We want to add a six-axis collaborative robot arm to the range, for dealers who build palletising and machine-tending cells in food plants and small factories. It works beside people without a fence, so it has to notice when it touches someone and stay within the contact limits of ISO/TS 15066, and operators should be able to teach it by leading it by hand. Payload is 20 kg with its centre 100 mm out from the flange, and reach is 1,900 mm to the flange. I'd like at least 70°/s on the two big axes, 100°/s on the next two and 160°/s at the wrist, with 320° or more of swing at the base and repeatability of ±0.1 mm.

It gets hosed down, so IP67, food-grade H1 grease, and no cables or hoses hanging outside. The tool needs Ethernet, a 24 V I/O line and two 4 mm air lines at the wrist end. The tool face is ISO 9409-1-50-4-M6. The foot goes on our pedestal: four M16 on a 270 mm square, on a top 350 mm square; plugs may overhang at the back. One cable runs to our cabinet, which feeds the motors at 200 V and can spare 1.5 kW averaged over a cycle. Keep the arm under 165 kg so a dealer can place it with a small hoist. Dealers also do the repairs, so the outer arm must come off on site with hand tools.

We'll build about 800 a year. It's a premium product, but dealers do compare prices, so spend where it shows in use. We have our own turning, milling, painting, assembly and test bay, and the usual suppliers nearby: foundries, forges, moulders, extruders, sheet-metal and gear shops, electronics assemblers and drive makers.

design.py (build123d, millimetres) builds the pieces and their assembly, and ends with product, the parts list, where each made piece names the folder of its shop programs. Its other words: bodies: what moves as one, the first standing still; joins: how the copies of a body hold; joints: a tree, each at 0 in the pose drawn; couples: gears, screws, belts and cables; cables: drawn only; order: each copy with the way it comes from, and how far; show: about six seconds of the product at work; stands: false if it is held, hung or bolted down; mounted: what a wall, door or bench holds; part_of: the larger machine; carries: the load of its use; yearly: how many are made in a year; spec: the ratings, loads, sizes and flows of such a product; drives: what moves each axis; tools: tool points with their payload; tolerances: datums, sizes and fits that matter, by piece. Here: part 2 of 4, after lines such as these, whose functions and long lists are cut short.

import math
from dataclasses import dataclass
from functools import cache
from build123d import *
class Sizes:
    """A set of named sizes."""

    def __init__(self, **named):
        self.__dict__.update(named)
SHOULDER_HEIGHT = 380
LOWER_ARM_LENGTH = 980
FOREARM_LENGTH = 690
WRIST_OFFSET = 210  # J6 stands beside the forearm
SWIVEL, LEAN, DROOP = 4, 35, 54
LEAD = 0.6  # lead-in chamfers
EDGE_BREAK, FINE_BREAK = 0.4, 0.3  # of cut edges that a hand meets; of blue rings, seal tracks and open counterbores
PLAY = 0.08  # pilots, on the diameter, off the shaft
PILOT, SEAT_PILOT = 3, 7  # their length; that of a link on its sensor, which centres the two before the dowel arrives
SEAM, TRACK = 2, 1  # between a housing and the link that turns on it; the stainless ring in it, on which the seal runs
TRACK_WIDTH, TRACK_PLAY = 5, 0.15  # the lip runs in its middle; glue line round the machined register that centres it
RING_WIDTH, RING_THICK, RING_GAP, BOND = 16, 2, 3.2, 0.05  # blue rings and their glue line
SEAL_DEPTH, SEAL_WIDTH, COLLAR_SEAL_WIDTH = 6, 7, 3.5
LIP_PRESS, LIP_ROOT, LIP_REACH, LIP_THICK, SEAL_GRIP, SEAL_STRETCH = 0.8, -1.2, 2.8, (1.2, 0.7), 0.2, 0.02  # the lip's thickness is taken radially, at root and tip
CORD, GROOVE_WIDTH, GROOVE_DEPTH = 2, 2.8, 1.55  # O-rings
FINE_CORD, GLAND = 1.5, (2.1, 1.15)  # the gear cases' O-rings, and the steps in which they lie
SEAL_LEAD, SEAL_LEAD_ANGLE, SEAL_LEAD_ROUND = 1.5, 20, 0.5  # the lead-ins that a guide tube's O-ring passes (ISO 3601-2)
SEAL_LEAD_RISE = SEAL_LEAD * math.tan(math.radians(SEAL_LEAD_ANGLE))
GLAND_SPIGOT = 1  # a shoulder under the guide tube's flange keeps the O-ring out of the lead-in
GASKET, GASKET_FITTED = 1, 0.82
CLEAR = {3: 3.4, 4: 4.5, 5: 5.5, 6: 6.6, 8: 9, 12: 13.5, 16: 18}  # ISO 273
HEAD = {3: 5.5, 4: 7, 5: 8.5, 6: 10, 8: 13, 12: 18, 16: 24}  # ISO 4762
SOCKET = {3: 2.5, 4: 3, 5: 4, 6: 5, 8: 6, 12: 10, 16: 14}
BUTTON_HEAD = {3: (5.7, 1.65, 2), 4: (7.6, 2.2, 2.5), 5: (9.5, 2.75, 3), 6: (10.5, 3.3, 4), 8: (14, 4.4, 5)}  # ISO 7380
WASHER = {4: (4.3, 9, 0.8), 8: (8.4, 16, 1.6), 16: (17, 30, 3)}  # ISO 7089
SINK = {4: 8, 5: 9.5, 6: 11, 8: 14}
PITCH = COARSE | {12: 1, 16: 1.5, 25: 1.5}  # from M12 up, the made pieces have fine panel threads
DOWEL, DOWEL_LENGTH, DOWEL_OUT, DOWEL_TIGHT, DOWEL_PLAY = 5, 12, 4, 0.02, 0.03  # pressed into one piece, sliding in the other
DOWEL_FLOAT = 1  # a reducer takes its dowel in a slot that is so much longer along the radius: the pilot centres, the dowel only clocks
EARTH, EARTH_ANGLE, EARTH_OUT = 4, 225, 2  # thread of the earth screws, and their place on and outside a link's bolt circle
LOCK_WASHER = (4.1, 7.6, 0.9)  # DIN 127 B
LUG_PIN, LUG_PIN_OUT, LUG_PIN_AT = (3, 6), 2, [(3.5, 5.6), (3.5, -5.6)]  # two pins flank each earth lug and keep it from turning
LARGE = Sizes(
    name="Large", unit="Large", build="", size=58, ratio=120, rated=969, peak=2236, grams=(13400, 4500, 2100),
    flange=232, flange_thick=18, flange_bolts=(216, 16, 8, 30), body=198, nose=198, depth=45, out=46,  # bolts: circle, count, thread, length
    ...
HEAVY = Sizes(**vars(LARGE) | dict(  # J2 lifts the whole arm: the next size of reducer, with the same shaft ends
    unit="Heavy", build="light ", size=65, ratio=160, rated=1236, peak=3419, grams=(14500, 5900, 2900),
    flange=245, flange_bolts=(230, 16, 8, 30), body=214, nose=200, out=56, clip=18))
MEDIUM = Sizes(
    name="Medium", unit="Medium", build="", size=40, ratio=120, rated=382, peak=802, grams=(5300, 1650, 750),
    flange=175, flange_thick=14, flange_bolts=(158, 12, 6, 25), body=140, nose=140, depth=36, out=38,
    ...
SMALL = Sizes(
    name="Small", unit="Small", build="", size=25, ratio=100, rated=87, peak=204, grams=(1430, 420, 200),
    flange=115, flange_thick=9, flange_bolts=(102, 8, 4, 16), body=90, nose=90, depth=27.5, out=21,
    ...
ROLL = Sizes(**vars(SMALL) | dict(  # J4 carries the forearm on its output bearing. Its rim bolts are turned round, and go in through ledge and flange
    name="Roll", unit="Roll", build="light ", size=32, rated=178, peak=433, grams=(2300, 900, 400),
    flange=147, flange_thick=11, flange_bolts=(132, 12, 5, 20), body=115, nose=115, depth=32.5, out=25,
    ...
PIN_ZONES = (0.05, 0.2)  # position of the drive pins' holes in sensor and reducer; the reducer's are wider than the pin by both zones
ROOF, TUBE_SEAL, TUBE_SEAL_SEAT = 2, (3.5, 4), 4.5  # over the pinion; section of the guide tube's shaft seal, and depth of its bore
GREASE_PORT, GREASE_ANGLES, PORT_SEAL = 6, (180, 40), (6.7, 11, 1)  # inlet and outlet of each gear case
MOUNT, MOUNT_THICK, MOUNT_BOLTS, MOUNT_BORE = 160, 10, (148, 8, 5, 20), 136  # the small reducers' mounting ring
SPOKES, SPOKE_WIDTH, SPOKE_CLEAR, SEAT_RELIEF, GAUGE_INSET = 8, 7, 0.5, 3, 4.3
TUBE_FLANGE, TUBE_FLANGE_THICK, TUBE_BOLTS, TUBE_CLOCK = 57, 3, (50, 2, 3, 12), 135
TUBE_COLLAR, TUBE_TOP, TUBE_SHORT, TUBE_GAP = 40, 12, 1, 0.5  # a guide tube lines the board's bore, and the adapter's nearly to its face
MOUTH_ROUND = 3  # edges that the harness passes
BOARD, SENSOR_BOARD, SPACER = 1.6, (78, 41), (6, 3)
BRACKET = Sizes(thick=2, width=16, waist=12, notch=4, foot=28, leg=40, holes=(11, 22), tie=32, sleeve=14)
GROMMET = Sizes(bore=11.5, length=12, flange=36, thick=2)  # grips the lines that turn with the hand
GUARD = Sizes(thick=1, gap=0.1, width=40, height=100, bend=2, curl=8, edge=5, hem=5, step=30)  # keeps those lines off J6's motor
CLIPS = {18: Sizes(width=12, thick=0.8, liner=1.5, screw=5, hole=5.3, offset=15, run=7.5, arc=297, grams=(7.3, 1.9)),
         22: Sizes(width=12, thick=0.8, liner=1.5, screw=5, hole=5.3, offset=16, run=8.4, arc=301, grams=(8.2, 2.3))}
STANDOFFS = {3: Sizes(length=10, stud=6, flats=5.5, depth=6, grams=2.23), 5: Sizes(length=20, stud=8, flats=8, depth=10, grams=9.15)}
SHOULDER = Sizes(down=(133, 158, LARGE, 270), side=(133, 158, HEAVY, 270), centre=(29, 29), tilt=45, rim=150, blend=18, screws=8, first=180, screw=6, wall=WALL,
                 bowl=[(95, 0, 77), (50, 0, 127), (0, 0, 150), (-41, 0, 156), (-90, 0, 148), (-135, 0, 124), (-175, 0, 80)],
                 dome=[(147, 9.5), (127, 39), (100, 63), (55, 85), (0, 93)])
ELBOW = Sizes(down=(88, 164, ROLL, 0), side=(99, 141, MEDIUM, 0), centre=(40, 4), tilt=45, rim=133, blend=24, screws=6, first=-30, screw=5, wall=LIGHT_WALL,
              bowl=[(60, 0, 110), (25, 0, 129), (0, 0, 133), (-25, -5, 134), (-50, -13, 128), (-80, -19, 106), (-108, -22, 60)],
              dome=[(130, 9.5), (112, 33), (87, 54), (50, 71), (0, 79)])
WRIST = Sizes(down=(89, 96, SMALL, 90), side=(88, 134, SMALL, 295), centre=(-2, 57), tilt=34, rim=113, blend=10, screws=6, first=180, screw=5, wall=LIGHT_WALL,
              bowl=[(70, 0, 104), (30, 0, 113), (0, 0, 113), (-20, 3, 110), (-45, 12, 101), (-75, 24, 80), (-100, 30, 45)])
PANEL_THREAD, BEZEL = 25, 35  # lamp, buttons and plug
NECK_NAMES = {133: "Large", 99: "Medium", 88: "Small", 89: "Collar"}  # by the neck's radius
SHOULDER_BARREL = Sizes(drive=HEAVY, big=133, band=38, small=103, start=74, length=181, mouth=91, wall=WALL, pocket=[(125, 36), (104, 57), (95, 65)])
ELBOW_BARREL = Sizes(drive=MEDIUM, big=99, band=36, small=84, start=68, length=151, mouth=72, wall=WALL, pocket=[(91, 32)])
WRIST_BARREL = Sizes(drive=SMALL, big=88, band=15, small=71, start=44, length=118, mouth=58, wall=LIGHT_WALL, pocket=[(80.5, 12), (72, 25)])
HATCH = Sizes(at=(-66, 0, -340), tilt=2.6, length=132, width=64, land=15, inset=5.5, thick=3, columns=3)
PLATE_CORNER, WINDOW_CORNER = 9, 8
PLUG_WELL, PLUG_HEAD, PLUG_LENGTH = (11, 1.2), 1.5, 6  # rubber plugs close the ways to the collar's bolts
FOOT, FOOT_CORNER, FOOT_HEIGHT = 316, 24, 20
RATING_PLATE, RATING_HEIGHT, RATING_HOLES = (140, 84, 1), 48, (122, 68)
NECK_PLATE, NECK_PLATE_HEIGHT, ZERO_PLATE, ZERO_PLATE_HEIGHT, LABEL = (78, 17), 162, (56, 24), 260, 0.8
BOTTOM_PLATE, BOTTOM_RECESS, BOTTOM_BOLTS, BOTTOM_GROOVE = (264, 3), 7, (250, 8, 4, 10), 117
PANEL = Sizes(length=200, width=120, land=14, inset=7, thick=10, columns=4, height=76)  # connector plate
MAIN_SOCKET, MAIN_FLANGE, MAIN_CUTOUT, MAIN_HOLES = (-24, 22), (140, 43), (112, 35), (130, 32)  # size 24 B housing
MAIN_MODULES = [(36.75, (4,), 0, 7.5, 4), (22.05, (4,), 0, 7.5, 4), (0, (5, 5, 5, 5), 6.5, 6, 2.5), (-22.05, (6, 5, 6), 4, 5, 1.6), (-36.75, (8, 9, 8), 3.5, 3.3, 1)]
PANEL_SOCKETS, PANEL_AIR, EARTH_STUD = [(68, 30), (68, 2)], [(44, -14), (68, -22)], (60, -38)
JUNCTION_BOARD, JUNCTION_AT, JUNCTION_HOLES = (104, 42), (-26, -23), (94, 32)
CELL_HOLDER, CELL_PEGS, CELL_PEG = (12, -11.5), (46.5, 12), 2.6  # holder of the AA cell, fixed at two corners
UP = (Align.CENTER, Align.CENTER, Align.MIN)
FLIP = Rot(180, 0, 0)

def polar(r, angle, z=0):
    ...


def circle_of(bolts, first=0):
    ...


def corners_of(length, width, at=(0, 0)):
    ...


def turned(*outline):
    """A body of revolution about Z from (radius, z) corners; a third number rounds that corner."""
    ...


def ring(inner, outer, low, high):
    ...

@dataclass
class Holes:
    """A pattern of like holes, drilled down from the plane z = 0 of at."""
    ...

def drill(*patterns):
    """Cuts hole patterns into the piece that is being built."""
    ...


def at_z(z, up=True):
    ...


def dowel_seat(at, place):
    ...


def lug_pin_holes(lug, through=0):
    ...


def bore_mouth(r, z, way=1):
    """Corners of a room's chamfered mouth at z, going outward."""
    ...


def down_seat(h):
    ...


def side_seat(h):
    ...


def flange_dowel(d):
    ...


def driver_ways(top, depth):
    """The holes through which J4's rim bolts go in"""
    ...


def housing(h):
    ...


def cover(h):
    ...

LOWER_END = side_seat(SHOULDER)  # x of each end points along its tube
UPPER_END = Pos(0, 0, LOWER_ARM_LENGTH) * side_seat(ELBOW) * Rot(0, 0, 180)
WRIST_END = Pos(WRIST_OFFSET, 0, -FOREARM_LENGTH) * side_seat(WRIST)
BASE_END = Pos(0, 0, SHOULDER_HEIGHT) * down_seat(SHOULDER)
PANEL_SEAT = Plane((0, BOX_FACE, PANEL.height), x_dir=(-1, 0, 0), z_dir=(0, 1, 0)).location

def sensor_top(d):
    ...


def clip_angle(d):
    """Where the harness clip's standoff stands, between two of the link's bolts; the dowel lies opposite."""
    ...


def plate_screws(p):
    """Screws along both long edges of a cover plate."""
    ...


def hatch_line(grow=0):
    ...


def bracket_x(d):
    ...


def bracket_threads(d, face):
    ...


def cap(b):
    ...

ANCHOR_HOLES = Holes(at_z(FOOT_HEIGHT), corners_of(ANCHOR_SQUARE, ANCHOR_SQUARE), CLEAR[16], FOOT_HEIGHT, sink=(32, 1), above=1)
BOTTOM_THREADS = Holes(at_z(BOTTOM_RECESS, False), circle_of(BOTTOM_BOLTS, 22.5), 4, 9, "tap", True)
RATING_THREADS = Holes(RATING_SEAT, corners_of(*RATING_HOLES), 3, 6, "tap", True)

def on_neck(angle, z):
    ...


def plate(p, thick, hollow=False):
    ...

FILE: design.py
def make_forearm_hatch():
    return plate(HATCH, HATCH.thick)


def make_panel_gasket():
    return plate(PANEL, GASKET, hollow=True)


PANEL_FACE = at_z(PANEL.thick)
PANEL_BOLTS = Holes(PANEL_FACE, plate_screws(PANEL), CLEAR[4], PANEL.thick, sink=(SINK[4], 4.5))
PANEL_PORTS = [Holes(PANEL_FACE, PANEL_SOCKETS, 16, PANEL.thick, "tap"), Holes(PANEL_FACE, PANEL_AIR, 12, PANEL.thick, "tap")]
MAIN_THREADS = Holes(PANEL_FACE, corners_of(*MAIN_HOLES, MAIN_SOCKET), 4, 6.3, "tap", True)  # within the gasket every screw hole is blind
POST_THREADS = Holes(Pos(*JUNCTION_AT) * FLIP, corners_of(*JUNCTION_HOLES), 3, 7, "tap", True)
EARTH_THREAD = Holes(Pos(*EARTH_STUD) * Rot(0, 0, 180) * FLIP, [(0, 0)], EARTH, 6.3, "tap", True)
EARTH_PINS = lug_pin_holes(EARTH_THREAD.at)


def panel_blank():
    with BuildSketch() as blank:
        RectangleRounded(PANEL.length, PANEL.width, PLATE_CORNER)
        with Locations(MAIN_SOCKET):
            RectangleRounded(*MAIN_CUTOUT, 2, mode=Mode.SUBTRACT)
    return blank.sketch


def make_connector_plate():
    with BuildPart() as part:
        extrude(panel_blank(), amount=PANEL.thick)
        drill(PANEL_BOLTS, *PANEL_PORTS, MAIN_THREADS, POST_THREADS, EARTH_THREAD, EARTH_PINS)
    return part.part


def make_bottom_plate():
    with BuildPart() as part:
        with BuildSketch():
            Circle(BOTTOM_PLATE[0] / 2)
            with Locations(*BOTTOM_THREADS.points):
                Circle(CLEAR[4] / 2, mode=Mode.SUBTRACT)
        extrude(amount=BOTTOM_PLATE[1])
    return part.part


def make_rating_plate():
    with BuildPart() as part:
        with BuildSketch():
            RectangleRounded(*RATING_PLATE[:2], 4)
            with Locations(*RATING_THREADS.points):
                Circle(CLEAR[3] / 2, mode=Mode.SUBTRACT)
        extrude(amount=RATING_PLATE[2])
    return part.part


def rolled(radius, thick, width, angle):
    """A strip rolled about Z, from +x on through the angle; radius is its inside."""
    with BuildPart() as strip:
        with BuildSketch(Plane.XZ):
            with Locations((radius + thick / 2, width / 2)):
                Rectangle(thick, width)
        revolve(axis=Axis.Z, revolution_arc=angle)
    return strip.part


def ring_strip(r):
    return r - RING_THICK, RING_THICK, RING_WIDTH - 0.2, 360 - math.degrees(RING_GAP / r)


def joint_ring(r):
    with BuildPart() as part:
        add(rolled(*ring_strip(r)))
        chamfer(part.edges().filter_by(GeomType.CIRCLE).group_by(SortBy.RADIUS)[-1], FINE_BREAK)
    return part.part


def seal_track(r):
    with BuildPart() as track:
        with BuildSketch():
            Circle(r)
            Circle(r - TRACK_WIDTH, mode=Mode.SUBTRACT)
        extrude(amount=TRACK)
        chamfer(track.edges().filter_by(GeomType.CIRCLE).group_by(SortBy.RADIUS)[-1], FINE_BREAK)
    return track.part


def label_strip(size):
    r = SHOULDER.down[0] + BOND
    return r, LABEL, size[1], math.degrees(size[0] / r)


def make_harness_bracket():
    b, t = BRACKET, BRACKET.thick
    with BuildPart() as bracket:
        with BuildSketch(Plane.XZ) as side:
            Polygon((0, 0), (b.foot, 0), (b.foot, t), (t, t), (t, b.leg), (0, b.leg), align=None)
            fillet(side.vertices().sort_by_distance((t, t, 0))[0], t)
            fillet(side.vertices().sort_by_distance((0, 0, 0))[0], 2 * t)
        extrude(amount=b.width / 2, both=True)
        with Locations((0, b.width / 2, b.tie), (0, -b.width / 2, b.tie)):  # notches keep the tie on the leg
            Box(3 * t, b.width - b.waist, b.notch, mode=Mode.SUBTRACT)
        drill(Holes(at_z(t), [(x, 0) for x in b.holes], CLEAR[3], t))
    return bracket.part


GUARD_HOLES = Holes(at_z(GUARD.thick), bracket_threads(SMALL, Pos()).points, CLEAR[3], GUARD.thick)


def guard_sizes():
    """The guard's back, which lies along the motor's flat, and the two ends of its foot."""
    return SMALL.square / 2 + GUARD.gap - centres(SMALL), GUARD_HOLES.points[0][0] - GUARD.edge, GUARD_HOLES.points[1][0] + GUARD.edge


def make_motor_guard():
    """A slippery wall between J6's motor and the lines that turn with the hand; its top curls over the motor's end"""
    g, t, (back, near, far) = GUARD, GUARD.thick, guard_sizes()
    top = g.height + g.curl
    with BuildPart() as guard:
        with BuildSketch(Plane.YZ.offset(-g.width / 2)) as side:
            Polygon((g.edge, 0), (g.edge, t), (back + t, t), (back + t, top + t), (back - g.curl - g.edge, top + t), (back - g.curl - g.edge, top), (back, top), (back, 0), align=None)
            for corner, radius in (((back + t, t), g.bend), ((back, 0), g.bend + t), ((back, top), g.curl), ((back + t, top + t), g.curl + t)):
                fillet(side.vertices().sort_by_distance(corner)[0], radius)
        extrude(amount=far + g.width / 2)
        with Locations((near, 0, g.hem)):  # the foot stands beside the cable way
            Box(2 * g.width, 2 * g.width, g.hem, align=(Align.MAX, Align.CENTER, Align.MAX), mode=Mode.SUBTRACT)
        with Locations((g.width / 2, 0, g.step)):  # the motor's own lines pass here to its plugs
            Box(g.width, 2 * g.width, g.height, align=(Align.MIN, Align.CENTER, Align.MIN), mode=Mode.SUBTRACT)
        drill(GUARD_HOLES)
    return guard.part


# ======== Drive pieces
def centres(d):
    return d.module * sum(d.teeth) / 2


def tip(d, which):
    return d.module * (d.teeth[which] / 2 + 1)


BACKLASH = 0.06  # of the module, off each gear


def spur_gear(module, teeth, width):
    """Involute teeth of 20 degrees, one of them on +x."""
    pitch, pressure = module * teeth / 2, math.radians(20)
    base, root, outer = pitch * math.cos(pressure), pitch - 1.25 * module, pitch + module
    start = max(base, root)
    radii = [start + (outer - start) * (k / 4) ** 1.5 for k in range(5)]
    half = [math.degrees((math.pi / 2 - BACKLASH) / teeth + math.tan(pressure) - pressure - math.tan(math.acos(base / r)) + math.acos(base / r)) for r in radii]
    edges = []
    for k in range(teeth):
        a, b = k * 360 / teeth, (k + 1) * 360 / teeth
        edges += [Edge.make_spline([polar(r, a + side * w) for r, w in zip(radii, half)]) for side in (-1, 1)]
        edges += [Edge.make_line(polar(root, a + side * half[0]), polar(start, a + side * half[0])) for side in (-1, 1) if start > root]
        edges.append(Edge.make_three_point_arc(*[polar(outer, a + w) for w in (-half[-1], 0, half[-1])]))
        edges.append(Edge.make_three_point_arc(*[polar(root, w) for w in (a + half[0], (a + b) / 2, b - half[0])]))
    with BuildPart() as gear:
        extrude(Face(Wire.combine(edges)[0]), amount=width, dir=(0, 0, 1))
    return gear.part


WHEEL_SPIGOT = 2.5


def wheel_hub(d):
    return d.input / 2 + 2.4


def wheel_holes(d):
    return Holes(at_z(d.face), circle_of(d.input_bolts), CLEAR[d.input_bolts[2]], d.face)


def wheel_bore(d):
    """The recess that centres the wheel on the reducer's input end, and the bore for the guide tube."""
    r, free = d.input / 2, min(d.bore, d.input_bolts[0] - 6.5) / 2
    return [(r + LEAD, -WHEEL_SPIGOT), (r, LEAD - WHEEL_SPIGOT), (r, 0), (free, 0), (free, d.face)]


def wheel(d):
    with BuildPart() as part:
        add(spur_gear(d.module, d.teeth[0], d.face))
        add(ring(0, wheel_hub(d), -WHEEL_SPIGOT, 0))
        add(turned((0, -WHEEL_SPIGOT), *wheel_bore(d), (0, d.face)), mode=Mode.SUBTRACT)
        drill(wheel_holes(d))
    return part.part


def keyway_top(d):
    return d.motor_shaft / 2 + d.key[0] - d.key[1] + 0.3  # DIN 6885


def pinion_bore(d):
    r = d.motor_shaft / 2
    return [(r + 0.3, 0), (r, 0.3), (r, d.face)]


def pinion(d):
    with BuildPart() as part:
        add(spur_gear(d.module, d.teeth[1], d.face))
        add(turned((0, 0), *pinion_bore(d), (0, d.face)), mode=Mode.SUBTRACT)
        Box(keyway_top(d), d.key[0], d.face, align=(Align.MIN, Align.CENTER, Align.MIN), mode=Mode.SUBTRACT)
    return part.part


def gear_pocket(d, which):
    return math.ceil(tip(d, which) + 1.5)


def tube_seal_bore(d):
    return d.tube[0] / 2 + TUBE_SEAL[0]


def adapter_holes(d):
    """Seen from the motor: its own screws, the motor's, the grease ports and the harness bracket's screws."""
    face, m = at_z(-d.motor_face, False), d.adapter_bolts[2]
    return [Holes(face, circle_of(d.adapter_bolts, 45), CLEAR[m], d.motor_face - d.depth, sink=(SINK[m], m + 1.5)),
            Holes(face * Pos(0, -centres(d)), circle_of(d.motor_bolts, 45), d.motor_bolts[2], d.motor_face - d.floor + 2, "tap", True),
            Holes(face, [tuple(polar(gear_pocket(d, 0) - GREASE_PORT, a))[:2] for a in GREASE_ANGLES], GREASE_PORT, d.motor_face - d.floor, "tap"),
            *([] if d is ROLL else [bracket_threads(d, face)])]


def motor_outline(d):
    with BuildSketch() as outline:
        Rectangle(d.square, d.square)
        Circle(d.corner / 2, mode=Mode.INTERSECT)
    return outline.sketch


def adapter_outline(d, plate):
    """The plate that carries the motor, or the wall round the gears: both run out tangent to the round back."""
    r, a = d.adapter / 2, centres(d)
    if plate:
        nose, front = d.square / 2, Vector(d.square / 2, a + math.sqrt(d.corner ** 2 - d.square ** 2) / 2)
        turn = math.degrees(math.atan2(front.Y, front.X) - math.acos(r / front.length))
    else:
        nose = gear_pocket(d, 1) + 4
        turn = math.degrees(math.asin((r - nose) / a))
        front = polar(nose, turn) + (0, a)
    with BuildSketch() as outline:
        with BuildLine():
            RadiusArc((0, -r), polar(r, turn), -r)
            Line(polar(r, turn), front)
            if plate:
                RadiusArc(front, (front.Y - a, a + nose), -d.corner / 2)
                Line((front.Y - a, a + nose), (0, a + nose))
            else:
                RadiusArc(front, (0, a + nose), -nose)
            mirror(about=Plane.YZ)
        make_face()
    return outline.sketch


def gland(r, z, way):
    """Corners of a pilot bore's mouth at z, going outward: a lead-in, then the step for its O-ring."""
    floor = z - way * GLAND[1]
    return [(r, floor - way * LEAD / 2), (r + LEAD / 2, floor), (r + GLAND[0], floor), (r + GLAND[0], z)]


def motor_adapter(d):
    """The gear case. The wheel's pocket opens to the reducer's boss and the pinion's to the motor's pilot, each with an O-ring."""
    way_in, wheel_room, pilot, top = d.tube[0] / 2 + TUBE_GAP, gear_pocket(d, 0), d.motor_pilot / 2, d.motor_face - d.depth - ROOF
    with BuildPart() as part:
        extrude(at_z(-d.motor_face) * adapter_outline(d, True), amount=d.motor_face - d.floor, dir=(0, 0, 1))
        extrude(at_z(-d.floor) * adapter_outline(d, False), amount=d.floor - d.depth, dir=(0, 0, 1))
        add(turned((0, -d.motor_face), (way_in + LEAD, -d.motor_face), (way_in, LEAD - d.motor_face), (way_in, -d.floor - TUBE_SEAL_SEAT), (tube_seal_bore(d), -d.floor - TUBE_SEAL_SEAT),
                   *bore_mouth(tube_seal_bore(d), -d.floor)[:2], (wheel_room, -d.floor), *gland(wheel_room, -d.depth, 1), (0, -d.depth)), mode=Mode.SUBTRACT)
        add(Pos(0, centres(d), -d.motor_face) * turned((0, 0), *gland(pilot, 0, -1)[::-1], (pilot, PILOT + 0.5), (gear_pocket(d, 1), PILOT + 0.5), (gear_pocket(d, 1), top), (0, top)), mode=Mode.SUBTRACT)
        drill(*adapter_holes(d))
    return part.part


MOUNT_HOLES = [Holes(Pos(), circle_of(MOUNT_BOLTS, 22.5), CLEAR[MOUNT_BOLTS[2]], MOUNT_THICK), Holes(Pos(), circle_of(SMALL.flange_bolts, 22.5), SMALL.flange_bolts[2], MOUNT_THICK, "tap"),
               dowel_seat(Pos(), flange_dowel(SMALL)), Holes(at_z(-MOUNT_THICK, False), [(MOUNT_BOLTS[0] / 2, 0)], DOWEL + DOWEL_PLAY, MOUNT_THICK, "ream", lead=LEAD)]
MOUNT_OUTSIDE = [((MOUNT - PLAY) / 2 - LEAD, -MOUNT_THICK), ((MOUNT - PLAY) / 2, LEAD - MOUNT_THICK), ((MOUNT - PLAY) / 2, 0)]
MOUNT_INSIDE = [(SMALL.body / 2 + LEAD, 0), (SMALL.body / 2, -LEAD), (SMALL.body / 2, -MOUNT_THICK)]


def make_reducer_mount():
    with BuildPart() as mount:
        add(turned(*MOUNT_OUTSIDE, *MOUNT_INSIDE))
        drill(*MOUNT_HOLES)
    return mount.part


SENSOR_RELIEF = 1.5  # the rim and spokes stand off the reducer


def output_pilot(d):
    return d.shaft / 2 + 3


def sensor_outline(d):
    """Outside and bore, each from the reducer's side outward."""
    hub, _, r, thick = d.sensor
    r -= PLAY / 2
    return ([(hub - 1, 0), (hub - 1, SENSOR_RELIEF), (r, SENSOR_RELIEF), (r, thick - LEAD), (r - LEAD, thick)],
            [(output_pilot(d) + LEAD, 0), (output_pilot(d), LEAD), (output_pilot(d), PILOT), (d.tube[0] / 2, PILOT), (d.tube[0] / 2, thick)])


def tube_gland(d):
    """Corners of the step for the guide tube's O-ring, from its rounded lead-in down to its floor."""
    r, top = d.tube[0] / 2 + GLAND[1], d.sensor[3]
    return [(r + SEAL_LEAD_RISE, top, SEAL_LEAD_ROUND), (r, top - SEAL_LEAD, SEAL_LEAD_ROUND), (r, top - SEAL_LEAD - GLAND[0])]


def sensor_slots(d):
    """The windows between the spokes: radius of their middle, width, and the angles of their ends."""
    hub, rim, _, _ = d.sensor
    middle, width = (hub + rim) / 2, rim - hub
    half = math.degrees(math.asin((SPOKE_WIDTH + width) / 2 / middle))
    return middle, width, [(k * 360 / SPOKES + half, (k + 1) * 360 / SPOKES - half) for k in range(SPOKES)]


def output_pins(d):
    """At J1 and J2 hardened pins stand between the hub's bolts. The bolts' friction carries the torque, and the pins catch the hub if a crash makes it slip."""
    return circle_of(d.output_pins, 360 / d.output_bolts[1])


def pin_tolerances(d, face, way, zone):
    """The drive pins' holes, which run one way from the face between hub and output, are placed from that face and from the pilot."""
    return {"general": "ISO 2768-mK", "datums": [[d.output_pins[0] / 2, 0, face], [output_pilot(d), 0, face + PILOT / 2]],
            "features": [{"at": [x, y, face + way * d.output_pins[3] / 4], "position": zone} for x, y in output_pins(d)]}


def sensor_holes(d):
    """Hub bolts, rim bolts, the guide tube's screws, the rim's dowel and the hub's pins. A pinned hub's bolts grip its whole thickness."""
    thick, m = d.sensor[3], d.output_bolts[2]
    top, rim = at_z(thick), circle_of(d.rim_bolts, 180 / d.rim_bolts[1])
    return [Holes(top, circle_of(d.output_bolts, 180 / d.output_bolts[1]), CLEAR[m], thick, sink=None if d.output_pins else (SINK[m], m + 0.5)),
            Holes(top, rim, CLEAR[d.rim_bolts[2]], thick - SENSOR_RELIEF) if d is ROLL else Holes(top, rim, d.rim_bolts[2], thick - SENSOR_RELIEF, "tap"),
            Holes(top, circle_of(TUBE_BOLTS, TUBE_CLOCK), TUBE_BOLTS[2], 7, "tap", True),
            dowel_seat(top, (-d.rim_bolts[0] / 2, 0)),
            *([Holes(top, output_pins(d), d.output_pins[2] - DOWEL_TIGHT, thick, "ream")] if d.output_pins else [])]


def torque_sensor(d):
    outside, bore = sensor_outline(d)
    middle, width, spans = sensor_slots(d)
    mouth = tube_gland(d)
    with BuildPart() as sensor:
        add(turned(*outside, *mouth, (d.tube[0] / 2, mouth[-1][1]), *bore[-2::-1]))
        with BuildSketch():
            for start, end in spans:
                SlotArc(Edge.make_circle(middle, start_angle=start, end_angle=end), width)
        extrude(amount=d.sensor[3], dir=(0, 0, 1), mode=Mode.SUBTRACT)
        drill(*sensor_holes(d))
    return sensor.part


def tube_outline(d):
    """Outside and bore, each from the adapter's end to the collar. Both mouths are rounded, so that the twisting harness meets nothing but smooth acetal."""
    outer, inner, low = (d.tube[0] - PLAY) / 2, d.tube[1] / 2, TUBE_SHORT - sensor_top(d) - d.motor_face
    spigot = [(outer, -SEAL_LEAD), (outer + GLAND_SPIGOT, -SEAL_LEAD), (outer + GLAND_SPIGOT, 0)]
    return ([(outer - SEAL_LEAD_RISE, low), (outer, low + SEAL_LEAD), *spigot, (TUBE_FLANGE / 2, 0),
             (TUBE_FLANGE / 2, TUBE_FLANGE_THICK), (TUBE_COLLAR / 2, TUBE_FLANGE_THICK), (TUBE_COLLAR / 2, TUBE_TOP)],
            [(inner, low, d.tube[0] / 2 - inner - 1), (inner, TUBE_TOP, MOUTH_ROUND)])


TUBE_HOLES = Holes(at_z(TUBE_FLANGE_THICK), circle_of(TUBE_BOLTS, TUBE_CLOCK), CLEAR[3], TUBE_FLANGE_THICK)


def guide_tube(d):
    outside, bore = tube_outline(d)
    with BuildPart() as tube:
        add(turned(*outside, *bore[::-1]))
        drill(TUBE_HOLES)
    return tube.part


BOARD_HOLE = 3.2


def make_sensor_board():
    with BuildPart() as board:
        add(ring(SENSOR_BOARD[1] / 2, SENSOR_BOARD[0] / 2, 0, BOARD))
        drill(Holes(at_z(BOARD), TUBE_HOLES.points, BOARD_HOLE, BOARD))
    return board.part


def make_junction_board():
    with BuildPart() as board:
        Box(*JUNCTION_BOARD, BOARD, align=UP)
        drill(Holes(at_z(BOARD), corners_of(*JUNCTION_HOLES), BOARD_HOLE, BOARD), Holes(at_z(BOARD), corners_of(*CELL_PEGS, CELL_HOLDER)[1::2], CELL_PEG, BOARD))
    return board.part


# ======== One function for each piece of a family
def make_shoulder_housing():
    return housing(SHOULDER)


def make_shoulder_cover():
    return cover(SHOULDER)


def make_shoulder_cap():
    return cap(SHOULDER_BARREL)


def make_elbow_housing():
    return housing(ELBOW)


def make_elbow_cover():
    return cover(ELBOW)


def make_elbow_cap():
    return cap(ELBOW_BARREL)


def make_wrist_housing():
    return housing(WRIST)


def make_wrist_cover():
    return cover(WRIST)


def make_wrist_cap():
    return cap(WRIST_BARREL)


def make_large_wheel():
    return wheel(LARGE)


def make_large_pinion():
    return pinion(LARGE)


def make_large_motor_adapter():
    return motor_adapter(LARGE)


def make_large_torque_sensor():
    return torque_sensor(LARGE)


def make_large_guide_tube():
    return guide_tube(LARGE)


def make_large_joint_ring():
    return joint_ring(SHOULDER.side[0])


def make_large_seal_track():
    return seal_track(SHOULDER.side[0])


def make_heavy_guide_tube():
    return guide_tube(HEAVY)


def make_medium_wheel():
    return wheel(MEDIUM)


def make_medium_pinion():
    return pinion(MEDIUM)


def make_medium_motor_adapter():
    return motor_adapter(MEDIUM)


def make_medium_torque_sensor():
    return torque_sensor(MEDIUM)


def make_medium_guide_tube():
    return guide_tube(MEDIUM)


def make_medium_joint_ring():
    return joint_ring(ELBOW.side[0])


def make_medium_seal_track():
    return seal_track(ELBOW.side[0])


def make_roll_wheel():
    return wheel(ROLL)


def make_roll_motor_adapter():
    return motor_adapter(ROLL)


def make_roll_torque_sensor():
    return torque_sensor(ROLL)


def make_roll_guide_tube():
    return guide_tube(ROLL)


def make_small_wheel():
    return wheel(SMALL)


def make_small_pinion():
    return pinion(SMALL)


def make_small_motor_adapter():
    return motor_adapter(SMALL)


def make_small_torque_sensor():
    return torque_sensor(SMALL)


def make_small_guide_tube():
    return guide_tube(SMALL)


def make_small_joint_ring():
    return joint_ring(WRIST.side[0])


def make_small_seal_track():
    return seal_track(WRIST.side[0])


def make_collar_seal_track():
    return seal_track(WRIST.down[0])


def make_neck_plate():
    strip = label_strip(NECK_PLATE)
    with BuildPart() as part:
        add(rolled(*strip))
        drill(*[Holes(at * at_z(LABEL), [(0, 0)], CLEAR[3], 2 * LABEL) for at in on_neck(strip[3] / 2, 0)])
    return part.part


def make_zero_plate():
    return rolled(*label_strip(ZERO_PLATE))


# ======== Bought units and standard parts
# Reducers and motors are standard frames, whose flanges, tapped and reamed holes and shaft ends are built to the robot maker's drawing.
def reducer_sizes(d):
    """Radii and heights inside a hollow strain wave unit"""
    return Sizes(body=(d.body - PLAY) / 2, cup=round(d.size * 1.27), shaft=d.shaft / 2, out=d.output / 2, race=d.out / 2, roller=round(d.size / 6),
                 back=-round(0.7 * d.depth), bearing=round(d.size / 6), boss=gear_pocket(d, 0) - PLAY / 2)


def reducer_threads(d):
    return Sizes(housing=Holes(at_z(-d.depth, False), circle_of(d.adapter_bolts, 45), d.adapter_bolts[2], 11, "tap"),
                 output=Holes(at_z(d.out), circle_of(d.output_bolts, 180 / d.output_bolts[1]), d.output_bolts[2], 1.8 * d.output_bolts[2], "tap"),
                 input=Holes(at_z(-d.input_end, False), circle_of(d.input_bolts), d.input_bolts[2], d.input_bolts[3] - d.face + 2, "tap"))


def reducer_housing(d):
    """Circular spline, outer ring of the output bearing and input cover."""
    s, f = reducer_sizes(d), d.flange / 2
    with BuildPart() as case:
        add(turned((d.input / 2 + 0.5, -d.depth - PILOT), (s.boss, -d.depth - PILOT), (s.boss, -d.depth), (s.body - 1, -d.depth), (s.body, 1 - d.depth), (s.body, 0), (f, 0), (f, d.flange_thick),
                   (d.nose / 2, d.flange_thick), (d.nose / 2, d.out - 1), (s.out + 0.4, d.out - 1), (s.out + 0.4, s.race + s.roller - 0.4), (s.out + s.roller, s.race),
                   (s.out + 0.4, s.race - s.roller + 0.4), (s.out + 0.4, 2), (s.cup + 0.3, 2), (s.cup + 0.3, s.back), (s.shaft + s.bearing, s.back),
                   (s.shaft + s.bearing, s.back - s.bearing), (s.shaft + 0.5, s.back - s.bearing), (s.shaft + 0.5, -d.depth), (d.input / 2 + 0.5, -d.depth)))
        drill(Holes(at_z(d.flange_thick), circle_of(d.flange_bolts, 180 / d.flange_bolts[1]), CLEAR[d.flange_bolts[2]], d.flange_thick), reducer_threads(d).housing)
        with BuildSketch(Plane(flange_dowel(d), x_dir=flange_dowel(d), z_dir=(0, 0, 1))):
            SlotCenterToCenter(DOWEL_FLOAT, DOWEL + DOWEL_PLAY)
        extrude(amount=DOWEL_OUT + 1, mode=Mode.SUBTRACT)
        chamfer(case.edges(Select.LAST).group_by(Axis.Z)[0], LEAD)
        if d is ROLL:
            drill(driver_ways(at_z(d.flange_thick), d.flange_thick))
    return case.part


def reducer_output(d):
    """Inner ring of the output bearing, with the flexspline."""
    s, pilot = reducer_sizes(d), output_pilot(d) - PLAY / 2
    with BuildPart() as output:
        add(turned((s.shaft + 0.5, d.out + 2.5), (pilot, d.out + 2.5), (pilot, d.out), (s.out, d.out), (s.out, s.race + s.roller + 0.05), (s.out - s.roller - 0.05, s.race),
                   (s.out, s.race - s.roller - 0.05), (s.out, 2.4), (s.cup, 2.4), (s.cup, s.back + 1), (s.cup - 1, s.back + 1), (s.cup - 1, 2.4),
                   (s.shaft + s.bearing, 2.4), (s.shaft + s.bearing, 2.4 + s.bearing), (s.shaft + 0.5, 2.4 + s.bearing)))
        drill(reducer_threads(d).output)
        if d.output_pins:
            drill(Holes(at_z(d.out), output_pins(d), d.output_pins[2] + sum(PIN_ZONES), d.output_pins[3] / 2, "ream", True, lead=LEAD))
    return output.part


def wave_generator(d):
    s, low = reducer_sizes(d), -d.input_end
    with BuildPart() as shaft:
        add(turned((d.bore / 2, low), ((d.input - PLAY) / 2, low), ((d.input - PLAY) / 2, -d.depth - 0.4), (s.shaft, -d.depth - 0.4), (s.shaft, s.back + 1), (s.cup - 1.3, s.back + 1),
                   (s.cup - 1.3, s.back / 2), (s.shaft, s.back / 2), (s.shaft, d.out), (d.bore / 2, d.out)))
        drill(reducer_threads(d).input)
    return shaft.part


def crossed_rollers(d):
    s = reducer_sizes(d)
    return turned((s.out - s.roller, s.race), (s.out, s.race - s.roller), (s.out + s.roller, s.race), (s.out, s.race + s.roller))


def input_bearing(d):
    s = reducer_sizes(d)
    return ring(s.shaft + 0.04, s.shaft + s.bearing, 0, s.bearing)


def motor_sizes(d):
    """Heights from a servo motor's flange, toward which its shaft points; its two plugs stand at x = plug."""
    stator, brake, encoder = d.motor_lengths
    return Sizes(seat=d.motor_face - d.input_end - d.face, journal=d.motor_shaft / 2 + 2, magnets=round(0.27 * d.square), stator=-stator, brake=-stator - brake,
                 end=-stator - brake - encoder, power=-stator - brake / 2, encoder=-stator - brake - encoder / 2, plug=d.square / 2 + 11)


def motor_plug(d, z):
    with Locations((d.motor_tail[1] / 4, -4, z)):
        Box(motor_sizes(d).plug + 6 - d.motor_tail[1] / 4, 16, 14, align=(Align.MIN, Align.MIN, Align.CENTER))


def motor_stator(d):
    s = motor_sizes(d)
    with BuildPart() as case:
        extrude(motor_outline(d), amount=s.stator, dir=(0, 0, 1))
        Cylinder((d.motor_pilot - PLAY) / 2, PILOT, align=UP)
        add(turned((0, PILOT), (s.journal + 0.04, PILOT), (s.journal + 0.04, -12), (s.magnets + 0.5, -12), (s.magnets + 0.5, s.stator + 8), (s.journal + 0.04, s.stator + 8),
                   (s.journal + 0.04, s.stator), (0, s.stator)), mode=Mode.SUBTRACT)
        drill(Holes(at_z(s.stator, False), circle_of(d.motor_bolts, 45), CLEAR[d.motor_bolts[2]], -s.stator, sink=(d.corner - d.motor_bolts[0] + 3, -s.stator - d.motor_flange)))
    return case.part


def shaft_thread(d):
    return Holes(at_z(motor_sizes(d).seat + d.face - 0.4), [(0, 0)], d.end_screw[0], d.end_screw[1], "tap")


def key(d):
    """DIN 6885 A, lying along z with its back on x = 0."""
    with BuildPart() as part:
        with BuildSketch(Plane.YZ):
            SlotOverall(d.key[2], d.key[0], rotation=90)
        extrude(amount=d.key[0])
    return part.part


def key_seat(d):
    return Pos(d.motor_shaft / 2 - d.key[1], 0, motor_sizes(d).seat + d.face / 2 - 0.5)


def motor_rotor(d):
    s, r = motor_sizes(d), d.motor_shaft / 2 - 0.02
    with BuildPart() as rotor:
        add(turned((0, s.seat + d.face - 0.4), (r, s.seat + d.face - 0.4), (r, s.seat), (s.journal, s.seat), (s.journal, -12.4), (s.magnets, -12.4), (s.magnets, s.stator + 8.4),
                   (s.journal, s.stator + 8.4), (s.journal, s.brake - 10), (0, s.brake - 10)))
        add(key_seat(d) * key(d), mode=Mode.SUBTRACT)
        drill(shaft_thread(d))
    return rotor.part


def motor_brake(d):
    s = motor_sizes(d)
    with BuildPart() as brake:
        add(turned((s.journal + 0.3, s.stator), (d.motor_tail[0] / 2, s.stator), (d.motor_tail[0] / 2, s.brake, 2), (s.journal + 0.3, s.brake)))
        motor_plug(d, s.power)
    return brake.part


def motor_encoder(d):
    s, r = motor_sizes(d), d.motor_tail[1] / 2
    with BuildPart() as encoder:
        add(turned((0, s.brake - 11), (s.journal + 0.5, s.brake - 11), (s.journal + 0.5, s.brake), (r, s.brake), (r, s.end, 3), (0, s.end)))
        motor_plug(d, s.encoder)
    return encoder.part

def screw(standard, m, length):
    head, high, socket = (HEAD[m], m, SOCKET[m]) if standard == "ISO4762" else BUTTON_HEAD[m]
    top = [(head / 2, 0.9 * high), (0.45 * head, high)] if standard == "ISO4762" else [(head / 2, 0.2 * high), (0.42 * head, 0.6 * high), (0.27 * head, high)]
    with BuildPart() as part:
        add(turned((0, -length), (m / 2, -length), (m / 2, 0), (head / 2, 0), *top, (0, high)))
        with BuildSketch(Plane.XY.offset(high)):
            RegularPolygon(socket / 2, 6, major_radius=False)
        extrude(amount=-0.55 * high, mode=Mode.SUBTRACT)
    return part.part


def washer(m):
    bore, outside, thick = WASHER[m]
    return ring(bore / 2, outside / 2, 0, thick)


def make_lock_washer():
    """Drawn pressed flat; free, its ends stand twice as high."""
    bore, outside, thick = LOCK_WASHER
    with BuildPart() as part:
        add(ring(bore / 2, outside / 2, 0, thick))
        with Locations(Pos(outside / 2, 0, thick / 2) * Rot(20, 0, 0)):
            Box(outside - 1, 0.6, 4 * thick, mode=Mode.SUBTRACT)
    return part.part


def parallel_pin(d, length):
    """Both ends have a lead of 15 degrees."""
    r, end = d / 2, d / 2 - d / 6 * math.tan(math.radians(15))
    return turned((0, 0), (end, 0), (r, d / 6), (r, length - d / 6), (end, length), (0, length))


ANCHOR_WASHER = WASHER[16][2]
ANCHOR_GRIP = FOOT_HEIGHT - ANCHOR_HOLES.sink[1] + ANCHOR_WASHER


def make_anchor_bolt():
    return screw("ISO4762", 16, ANCHOR_GRIP)  # an M16 x 45 without the end that lies in the pedestal


def standoff(m):
    s, undercut = STANDOFFS[m], 1.5 * PITCH[m]
    with BuildPart() as part:
        Cylinder(0.59 * s.flats, s.length, align=UP)
        chamfer(part.edges().filter_by(GeomType.CIRCLE), 0.08 * s.flats)
        with BuildSketch():
            RegularPolygon(s.flats / 2, 6, major_radius=False, rotation=30)
        extrude(amount=s.length, mode=Mode.INTERSECT)
        add([ring(0, m / 2 - 0.65 * PITCH[m], -undercut, 0), ring(0, m / 2, -s.stud, -undercut)])
        chamfer(part.edges().group_by(Axis.Z)[0], 0.6 * PITCH[m])
        drill(Holes(at_z(s.length), [(0, 0)], m, s.depth))
    return part.part


def o_ring(r, cord=CORD):
    with BuildPart() as part:
        Torus(r, cord / 2)
    return part.part


def make_access_plug():
    r, head = SINK[5] / 2 + SEAL_GRIP, PLUG_WELL[0] / 2
    return turned((0, -PLUG_LENGTH), (r - 1, -PLUG_LENGTH), (r, 2 - PLUG_LENGTH), (r, 0), (head, 0), (head, PLUG_HEAD), (0, PLUG_HEAD))


def make_hand_grommet():
    g, r = GROMMET, SMALL.tube[1] / 2 + SEAL_GRIP
    return turned((g.bore / 2, -g.length), (r - 1, -g.length), (r, 2 - g.length), (r, 0), (g.flange / 2, 0), (g.flange / 2, g.thick), (g.bore / 2, g.thick))


LUG = Sizes(hole=4.3, width=8, palm=5, thick=1.6, end=14, tube=4.2, bore=2.6, barrel=7)


def make_earth_lug():
    with BuildPart() as lug:
        with BuildSketch():
            Circle(LUG.width / 2)
            Rectangle(LUG.palm, LUG.width, align=(Align.MIN, Align.CENTER))
            Circle(LUG.hole / 2, mode=Mode.SUBTRACT)
        extrude(amount=LUG.thick)
        for x, width, height, corner in ((LUG.palm, LUG.width, LUG.thick, 0.3), (LUG.end - LUG.barrel, LUG.tube, LUG.tube, 2)):
            with BuildSketch(Plane.YZ.offset(x)):
                with Locations((0, height / 2)):
                    RectangleRounded(width, height, corner)
        loft()
        add(lug_mouth(Pos()) * ring(LUG.bore / 2, LUG.tube / 2 - 0.02, -LUG.barrel, 0))
    return lug.part


def lug_mouth(at):
    return at * Pos(LUG.end, 0, LUG.tube / 2) * Rot(0, 90, 0)


def free_bore(r):
    return math.floor(2 * (r - SEAL_DEPTH) * (1 - SEAL_STRETCH))


def joint_seal(r, width):
    """A V-ring, drawn as stretched on to the neck. Its thin conical lip is drawn free: it folds back on the track, and water from outside presses it shut."""
    bore, heel, edge, lip = r - SEAL_DEPTH - SEAL_GRIP, r - SEAL_DEPTH, r - SEAL_DEPTH + LIP_REACH, SEAM - TRACK + LIP_PRESS
    root, end = LIP_THICK
    return turned((bore, -width), (r - 0.4, -width), (r - 0.4, LIP_ROOT), (heel + root, LIP_ROOT), (edge + end / 2, lip - end / 2), (edge, lip), (heel, LIP_ROOT), (bore, LIP_ROOT))


def tube_seal(d):
    """A radial shaft seal; its air side is z = 0."""
    r, outer, w = (d.tube[0] - PLAY) / 2, tube_seal_bore(d) + 0.1, TUBE_SEAL[1]
    return turned((r + 0.8, 0), (outer - 0.4, 0), (outer, 0.6), (outer, w), (outer - 1, w), (outer - 1, 1.2), (r + 1.3, 1.2), (r + 0.6, w - 0.3), (r - SEAL_GRIP, w - 1))


def make_port_seal():
    return ring(PORT_SEAL[0] / 2, PORT_SEAL[1] / 2, 0, PORT_SEAL[2])  # its rubber lip is drawn with the steel ring


def harness_sleeve(d):
    return ring(d.sleeve[0] / 2, d.sleeve[1] / 2, -BRACKET.sleeve / 2, BRACKET.sleeve / 2)


def make_hatch_o_ring():
    path = hatch_line().wire()
    with BuildPart() as cord:
        with BuildSketch(Plane(path @ 0, z_dir=path % 0)):
            Circle(CORD / 2)
        sweep(path=path)
    return cord.part


def clip_axis(d):
    c = CLIPS[d.clip]
    return d.clip / 2 + c.liner + c.thick


def clip_legs(d):
    return 2 * CLIPS[d.clip].thick + 0.2


def clip_band(d):
    """The bundle runs along y over the origin; the screw is at +x."""
    c, axis = CLIPS[d.clip], clip_axis(d)
    r, bend, upper, end = axis - c.thick / 2, 1.5 + c.thick / 2, clip_legs(d) - c.thick / 2, c.offset + c.width / 2
    fall = math.degrees(math.asin((axis - upper - bend) / (r + bend)))
    knee = polar(r + bend, fall).X
    with BuildPart() as band:
        with BuildLine(Plane.XZ) as path:
            Line((end, c.thick / 2), (0, c.thick / 2))
            CenterArc((0, axis), r, -90, -270 - fall)
            CenterArc((knee, upper + bend), bend, 180 - fall, 90 + fall)
            Line((knee, upper), (end, upper))
        with BuildSketch(Plane((end, 0, c.thick / 2), x_dir=(0, 1, 0), z_dir=(-1, 0, 0))):
            Rectangle(c.width, c.thick)
        sweep(path=path.line)
        drill(Holes(at_z(clip_legs(d)), [(c.offset, 0)], c.hole, clip_legs(d), above=2))
        fillet(band.edges().filter_by(Axis.Z).group_by(Axis.X)[-1], 0.4 * c.width)
    return band.part


def clip_liner(d):
    c = CLIPS[d.clip]
    with BuildPart() as liner:
        with BuildSketch(Plane.YZ) as channel:
            with Locations((0, (c.thick + c.liner - 0.8) / 2)):
                Rectangle(c.width + 2.4, c.thick + c.liner + 0.8)
            with Locations((0, c.thick / 2)):
                Rectangle(c.width + 0.1, c.thick + 0.1, mode=Mode.SUBTRACT)
            with Locations((0, -0.5)):
                Rectangle(c.width - 4, 1.2, mode=Mode.SUBTRACT)
        extrude(amount=c.run)
        revolve(channel.sketch, axis=Axis((0, 0, clip_axis(d)), (0, 1, 0)), revolution_arc=c.arc)
        split(bisect_by=Plane.XY)
    return liner.part


def cable_tie(d):
    """Drawn round the harness's sleeve and the bracket's leg."""
    r, x, y = bracket_x(d) - SEAL_GRIP, bracket_x(d) + BRACKET.thick, BRACKET.waist / 2
    turn = math.degrees(math.atan2(y, x) + math.acos(r / math.hypot(x, y)))
    with BuildPart() as tie:
        with BuildSketch():
            for grow, mode in ((1, Mode.ADD), (0, Mode.SUBTRACT)):
                with BuildLine():
                    ThreePointArc(*[polar(r + grow, a) for a in (turn, 180, -turn)])
                    Polyline(polar(r + grow, -turn), (x + grow, -y - 0.6 * grow), (x + grow, y + 0.6 * grow), polar(r + grow, turn))
                make_face(mode=mode)
            with Locations((x + 2.5, 0)):
                Rectangle(4, 5)
        extrude(amount=1.8, both=True)
    return tie.part


def make_strain_gauge():
    with BuildPart() as gauge:
        Box(4, 5, 0.4, align=UP)
    return gauge.part


TAIL = 22  # lamp, buttons and sockets, behind their seats


def push_button(bezel):
    r = bezel / 2
    return turned((0, -TAIL), (9, -TAIL), (9, -12), (PANEL_THREAD / 2, -12), (PANEL_THREAD / 2, 0), (r, 0), (r, 2.6), (r - 1.5, 3.8), (r - 4, 3.8), (r - 4, 2), (r - 2.5, 2), (r - 2.5, 1), (0, 1))


def button_face(bezel):
    r = bezel / 2
    return turned((0, 1), (r - 2.6, 1), (r - 2.6, 1.95), (r - 4.1, 1.95), (r - 4.1, 4, 1), (0, 4.4))


def make_status_lamp():
    return turned((0, -TAIL), (9, -TAIL), (9, -12), (PANEL_THREAD / 2, -12), (PANEL_THREAD / 2, 0), (20, 0), (20, 8), (18, 8), (17, 19, 4), (0, 21))


def make_lamp_plug():
    return turned((0, -9), (PANEL_THREAD / 2, -9), (PANEL_THREAD / 2, 0), (BEZEL / 2, 0), (BEZEL / 2, 2.5, 1.5), (0, 3))


def make_round_socket():
    with BuildPart() as socket:
        add(turned((0, -TAIL), (6, -TAIL), (6, -12), (8, -12), (8, 0), (10, 0), (10, 5), (7.5, 5), (7.5, 12), (6, 12), (6, 3), (4.2, 3), (4.2, 10), (0, 10)))
        with BuildSketch():
            RegularPolygon(11, 6, major_radius=False)
        extrude(amount=3)
        drill(Holes(at_z(10), circle_of((5.5, 7)) + [(0, 0)], 1, 6))
    return socket.part


def make_air_union():
    return turned((2, -TAIL), (5, -TAIL), (5, -12), (6, -12), (6, 0), (8, 0), (8, 3), (5, 3), (5, 6), (2, 6))


MAIN_INSERT = 18  # behind its flange


def make_main_connector():
    with BuildPart() as socket:
        for size, low, high in ((MAIN_FLANGE, 0, 4), ((MAIN_FLANGE[0] - 20, MAIN_FLANGE[1]), 4, 28), ((MAIN_CUTOUT[0] - 2, MAIN_CUTOUT[1] - 2), -MAIN_INSERT, 0)):
            with BuildSketch(Plane.XY.offset(low)):
                RectangleRounded(*size, 3)
            extrude(amount=high - low)
        with BuildSketch(Plane.XY.offset(12)):
            RectangleRounded(*MAIN_CUTOUT, 2)
            for middle, columns, across, along, pin in MAIN_MODULES:
                with Locations(*[(middle + across * (i - (len(columns) - 1) / 2), along * (k - (count - 1) / 2)) for i, count in enumerate(columns) for k in range(count)]):
                    Circle(pin / 2, mode=Mode.SUBTRACT)
        extrude(amount=16, mode=Mode.SUBTRACT)
        drill(Holes(at_z(4), corners_of(*MAIN_HOLES), CLEAR[4], 4))
    return socket.part


def make_main_connector_gasket():
    with BuildPart() as gasket:
        with BuildSketch():
            RectangleRounded(*MAIN_FLANGE, 3)
            RectangleRounded(*MAIN_CUTOUT, 2, mode=Mode.SUBTRACT)
        extrude(amount=-GASKET)
        drill(Holes(Pos(), corners_of(*MAIN_HOLES), CLEAR[4], GASKET))
    return gasket.part


# ======== Where everything sits
SHOULDER_AT = Rot(0, 0, SWIVEL) * Pos(0, 0, SHOULDER_HEIGHT)
LOWER_ARM_AT = SHOULDER_AT * Rot(LEAN, 0, 0)
ELBOW_AT = LOWER_ARM_AT * Pos(0, 0, LOWER_ARM_LENGTH) * Rot(DROOP - LEAN - 90, 0, 0)
WRIST_AT = ELBOW_AT * Pos(WRIST_OFFSET, 0, -FOREARM_LENGTH) * Rot(90 - DROOP, 0, 0)
BEND = LEAN - DROOP

AXES = [
    Sizes(name="J1", drive=LARGE, house="shoulder", link="base", seat=SHOULDER_AT * down_seat(SHOULDER), end=BASE_END, speed=80, range=(-180 + SWIVEL, 180 + SWIVEL)),
    Sizes(name="J2", drive=HEAVY, house="shoulder", link="lower arm", seat=SHOULDER_AT * side_seat(SHOULDER), end=LOWER_ARM_AT * LOWER_END, speed=80, range=(-180 + LEAN, 180 + LEAN)),
    Sizes(name="J3", drive=MEDIUM, house="elbow", link="lower arm", seat=ELBOW_AT * side_seat(ELBOW), end=LOWER_ARM_AT * UPPER_END, speed=120, range=(-67 - BEND, 247 - BEND)),
    Sizes(name="J4", drive=ROLL, house="elbow", link="forearm", seat=ELBOW_AT * down_seat(ELBOW), end=ELBOW_AT * down_seat(ELBOW), speed=130, range=(-210, 210)),
    Sizes(name="J5", drive=SMALL, house="wrist", link="forearm", seat=WRIST_AT * side_seat(WRIST), end=ELBOW_AT * WRIST_END, speed=180, range=(-90 - DROOP, 270 - DROOP)),
    Sizes(name="J6", drive=SMALL, house="wrist", link="hand", seat=WRIST_AT * down_seat(WRIST), end=WRIST_AT * down_seat(WRIST), speed=180, range=(-210, 210))]
J1, J2, J3, J4, J5, J6 = AXES
PLATE_AT = PANEL_SEAT * at_z(GASKET_FITTED)
JUNCTION_SEAT = PLATE_AT * Pos(*JUNCTION_AT, -STANDOFFS[3].length) * FLIP

WHITE, BLUE, STEEL, STAINLESS = "#f2f2f0 paint", "#1468b3 paint", "alloy steel 42CrMo4", "stainless steel 304"
PLACES, PIECES, BODIES, JOINS = {}, {}, {"base": []}, []


def made(name, material, finish, **more):
    PIECES[name] = {"folder": name.lower().replace(" ", "_"), "material": material, "finish": finish, **more}
    return name


def casting(name):
    return made(name, "aluminium A356", WHITE)


def bought(name, what, material=None, finish=None, grams=None, threads=None, **more):
    PIECES[name] = {k: v for k, v in dict(bought=what, material=material, finish=finish, grams=grams, threads=threads, **more).items() if v}
    return name


def stud(d, length, male=True, top=0):
    return [{"male": male, "d": d, "pitch": PITCH[d], "from": [0, 0, top], "to": [0, 0, top - length]}]


def put(name, body, *places):
    """Places copies of a piece on a body, and gives their names."""
    before = PLACES.setdefault(name, [])
    names = [f"{name}-{len(before) + k + 1}" for k in range(len(places))]
    before += places
    BODIES.setdefault(body, []).extend(names)
    return names


def point(at, *xyz):
    return (at * Pos(*xyz)).position


def way(at, *xyz):
    return [round(v, 6) for v in point(at, *xyz) - at.position]


def step(names, at, travel, side=(0, 0, 1)):
    return {"put": names, "from": way(at, *side), "travel": travel}


def fit(name, body, at, travel=60, side=(0, 0, 1), join=None):
    """Places one copy, which comes from its own +z, and gives its step of the order."""
    names = put(name, body, at)
    if join:
        JOINS.append([*names, *join])
    return step(names, at, travel, side)


def screws(m, length, body, places, standard="ISO4762", outside=False):
    """Class 12.9 inside (button heads 10.9), A2-70 outside; all but the sprung earth screws and the grease plugs are set with a thread locker that seals."""
    name = f"{'stainless ' * outside}{'screw' if standard == 'ISO4762' else 'button screw'}".capitalize()
    name = bought(f"{name} M{m}x{length}", f"{standard} M{m}x{length}", *[STAINLESS, "stainless steel"] * outside)
    return step(put(name, body, *places), places[0], length + 30)


def standoffs(m, body, places):
    s = STANDOFFS[m]
    name = bought(f"Standoff M{m}", f"male-female hexagon standoff M{m} x {s.length} + {s.stud}, {s.flats} across flats, brass", "brass", "brass", s.grams,
                  stud(m, s.stud - 1.5 * PITCH[m], top=-1.5 * PITCH[m]) + stud(m, s.depth, False, s.length))
    return step(put(name, body, *places), places[0], 30)


def pressed(name, body, places, host):
    names = put(name, body, *places)
    JOINS.extend([each, host, "press"] for each in names)
    return step(names, places[0], 40)


def lug_pins(body, holes, host, at=Pos()):
    name = bought("Lug pin", "ISO2338 {}x{}".format(*LUG_PIN), STAINLESS, "stainless steel")
    return pressed(name, body, [at * p for p in holes.places(LUG_PIN_OUT - LUG_PIN[1])], host)


def earth_point(body, at, length):
    """A lug between its two pins, on a machined face that is masked from the paint. Its own screw comes with a spring washer and a plain one on it (IEC 60204-1)."""
    lug = fit(bought("Earth lug", "bare ring terminal 2.5 mm2, M4", "copper, tinned", "tin", 1.2), body, at, 20)
    plain = at * at_z(LUG.thick)
    sprung, group = plain * at_z(WASHER[EARTH][2]), "screw of " + last("Earth lug")
    lock = bought("Lock washer M4", "spring lock washer M4, DIN 127 B, {} x {} x {}".format(*LOCK_WASHER), "spring steel", "zinc steel", 0.2)
    steps = [{"put": screws(EARTH, length, body, [sprung * at_z(LOCK_WASHER[2])])["put"]},
             fit(lock, body, sprung, 20, (0, 0, -1)), fit(bought("Washer M4", "ISO7089 M4"), body, plain, 20, (0, 0, -1))]
    return [lug, {"group": group, "steps": steps}, step(["@" + group], at, 40)]


def seal_ring(name, r, body, at, side=(0, 0, 1), cord=CORD):
    return fit(bought(name, f"ORING {2 * r - cord:g}x{cord}", "rubber NBR"), body, at, 30, side)


def case_rings(d):
    """Radii of a gear case's O-rings: on the reducer's boss, on the motor's pilot and round the guide tube."""
    return Sizes(case=gear_pocket(d, 0) + 1, motor=d.motor_pilot / 2 + 1, tube=d.tube[0] / 2 + 0.5)


def dowel(body, holes, at, host):
    return fit(bought("Dowel", f"ISO2338 {DOWEL}x{DOWEL_LENGTH}"), body, at * holes.places(-holes.depth)[0], 20, join=(host, "press"))


def lay_track(r, body, end, link):
    """The seal's track, set over a link's register and bonded all round."""
    return fit(made(f"{NECK_NAMES[r]} seal track", STAINLESS, "stainless steel"), body, end * at_z(SEAM, False), 20, join=(link, "glue"))


def in_groove(at):
    return at * at_z(-GROOVE_DEPTH / 2)


def last(name):
    return f"{name}-{len(PLACES[name])}"


def fit_reducer(j, neck, at, shell):
    """One axis's reducer with its wheel, and all of its drive if that passes the neck's bore."""
    d, n, seat, body = j.drive, j.drive.unit, j.seat, j.house
    s, threads = reducer_sizes(d), reducer_threads(d)
    unit = f"strain wave reducer, {d.build}hollow high-torque unit {d.size}, {d.ratio} to 1, {d.rated} N m, bore {d.bore}, sealed, in H1 grease"
    j.sensor, shaft = j.end * Rot(0, 0, clip_angle(d)), seat * Rot(0, 0, 90)
    wheel_at = shaft * at_z(-d.input_end, False)
    rollers, balls = round(0.04 * sum(d.grams)), round(0.008 * sum(d.grams))
    reducer = [*put(bought(f"{n} reducer housing", unit, "alloy steel", "grey steel", d.grams[0] - rollers - 2 * balls, threads.housing.threads()), body, seat),
               *put(bought(f"{n} flexspline and output", unit, "bearing steel", "bright steel", d.grams[1], threads.output.threads()), j.link, j.sensor),
               *put(bought(f"{n} wave generator", unit, "alloy steel", "bright steel", d.grams[2], threads.input.threads()), j.name + " input", shaft),
               *put(bought(f"{n} crossed rollers", unit, "bearing steel", "bright steel", rollers), body, seat),
               *put(bought(f"{n} input bearing", unit, "bearing steel", "bright steel", balls), body, seat * at_z(s.back - s.bearing)),
               *put(f"{n} input bearing", j.link, j.sensor * at_z(2.4))]
    flange = screws(*d.flange_bolts[2:], body, [seat * Pos(x, y, d.flange_thick) for x, y in circle_of(d.flange_bolts, 180 / d.flange_bolts[1])])
    bench = [{"put": reducer}]
    if d is SMALL:
        mount = put(made("Reducer mount", "aluminium 6061-T6", "aluminium"), body, seat)
        bench = [{"put": mount}, dowel(body, MOUNT_HOLES[2], seat, *mount), step(reducer, seat, 60), flange]
        flange = screws(*MOUNT_BOLTS[2:], body, [seat * p for p in MOUNT_HOLES[0].places()])
    bench += [seal_ring(f"{d.name} case O-ring", case_rings(d).case, body, seat * at_z(-d.depth - GLAND[1] / 2, False), cord=FINE_CORD),
              fit(made(f"{d.name} wheel", STEEL, "steel"), j.name + " input", wheel_at, 30), screws(*d.input_bolts[2:], j.name + " input", [wheel_at * p for p in wheel_holes(d).places()])]
    j.output, j.input, j.wheel = *reducer[1:3], last(f"{d.name} wheel")
    way_in = step([f"@{j.name} drive"], seat, 100)
    if d.side_step:  # the motor passes the bore off centre
        bench += fit_gear_case(j, [(0, 0, -50)]) + fit_motor(j, [(0, 0, -50)])
        way_in = along_path([f"@{j.name} drive"], seat, [(0, 0, (MOUNT_THICK if d is SMALL else d.depth) + 1), (0, -d.side_step, 0), (0, 0, 260)])
    return [dowel(body, neck.dowel, at, shell), {"group": j.name + " drive", "steps": bench}, way_in, flange]


def along_path(names, at, moves):
    return {"put": names, "path": [way(at, *move) for move in moves]}


def fit_gear_case(j, moves):
    """The adapter with its shaft seal and its two grease plugs. Once the motor is on, it is filled a third with H1 grease through one port, with the other open."""
    d, at, body = j.drive, j.seat, j.house
    own, _, ports, *_ = adapter_holes(d)
    case = put(made(f"{d.name} motor adapter", "aluminium 6061-T6", "aluminium"), body, at)
    seal = bought(f"{d.name} tube seal", f"rotary shaft seal {d.tube[0]} x {2 * tube_seal_bore(d):g} x {TUBE_SEAL[1]}, steel-backed, nbr", "rubber NBR", "black rubber", round(0.1 * d.tube[0], 1))
    washer = bought("Port seal", "bonded seal M6, 6.7 x 11 x 1, nitrile, 400 bar", "zinc steel", "zinc steel", 0.34)
    steps = [{"put": case}, fit(seal, body, at * at_z(-d.floor - TUBE_SEAL_SEAT), 50, join=(*case, "press")),
             step(put(washer, body, *[at * p for p in ports.places()]), at * ports.at, 20), screws(GREASE_PORT, 10, body, [at * p for p in ports.places(PORT_SEAL[2])], "ISO7380")]
    return [{"group": j.name + " gear case", "steps": steps}, along_path([f"@{j.name} gear case"], at, moves), screws(*d.adapter_bolts[2:], body, [at * p for p in own.places()])]


def fit_motor(j, moves):
    d, n, m, body, turning = j.drive, j.drive.frame, motor_sizes(j.drive), j.house, j.name + " rotor"
    servo = f"AC servo motor {d.watts} W, 200 V, {d.torque} N m, 6000 rpm, flange {d.square}, with shaft seal, bearings in H1 grease, 24 V spring brake {d.brake} N m and absolute encoder rated for safe speed"
    motor, w = j.seat * Pos(0, centres(d), -d.motor_face), d.key[0]
    rotor = motor * Rot(0, 0, 180 / d.teeth[1] - 90)
    servo_parts = [*put(bought(f"{d.motor} motor stator", servo, "steel and copper", "black paint", d.motor_grams[0]), body, motor),
                   *put(bought(f"{d.motor} motor rotor", servo, "alloy steel", "bright steel", d.motor_grams[1], shaft_thread(d).threads()), turning, rotor),
                   *put(bought(f"{d.motor} motor brake", servo, "steel", "grey steel", d.motor_grams[2]), body, motor),
                   *put(bought(f"{d.motor} motor encoder", servo, "PBT-GF30", "#a3261e plastic", d.motor_grams[3]), body, motor)]
    steps = [{"put": servo_parts}, seal_ring(f"{n} motor O-ring", case_rings(d).motor, body, motor * at_z(GLAND[1] / 2), cord=FINE_CORD),
             fit(bought(f"{n} key", f"feather key, {w} square, {d.key[2]} long", "steel C45", "bright steel", round(0.007 * w * w * d.key[2], 1)), turning, rotor * key_seat(d), 20, (1, 0, 0)),
             fit(made(f"{n} pinion", STEEL, "steel"), turning, rotor * at_z(m.seat), 30),
             fit(bought(f"{n} end washer", f"large washer {CLEAR[d.end_screw[0]]} x {d.washer[0]} x {d.washer[1]}", "steel", "zinc steel", 4), turning, rotor * at_z(m.seat + d.face), 20),
             screws(*d.end_screw, turning, [rotor * at_z(m.seat + d.face + d.washer[1])], "ISO7380")]
    j.stator, j.rotor, j.pinion = *servo_parts[:2], last(f"{n} pinion")
    bolts = screws(*d.motor_bolts[2:], body, [j.seat * p for p in adapter_holes(d)[1].places(d.motor_flange)])
    return [{"group": j.name + " motor", "steps": steps}, along_path([f"@{j.name} motor"], j.seat, moves), along_path(bolts["put"], j.seat, [(0, 0, m.end - 10), *moves[1:]])]
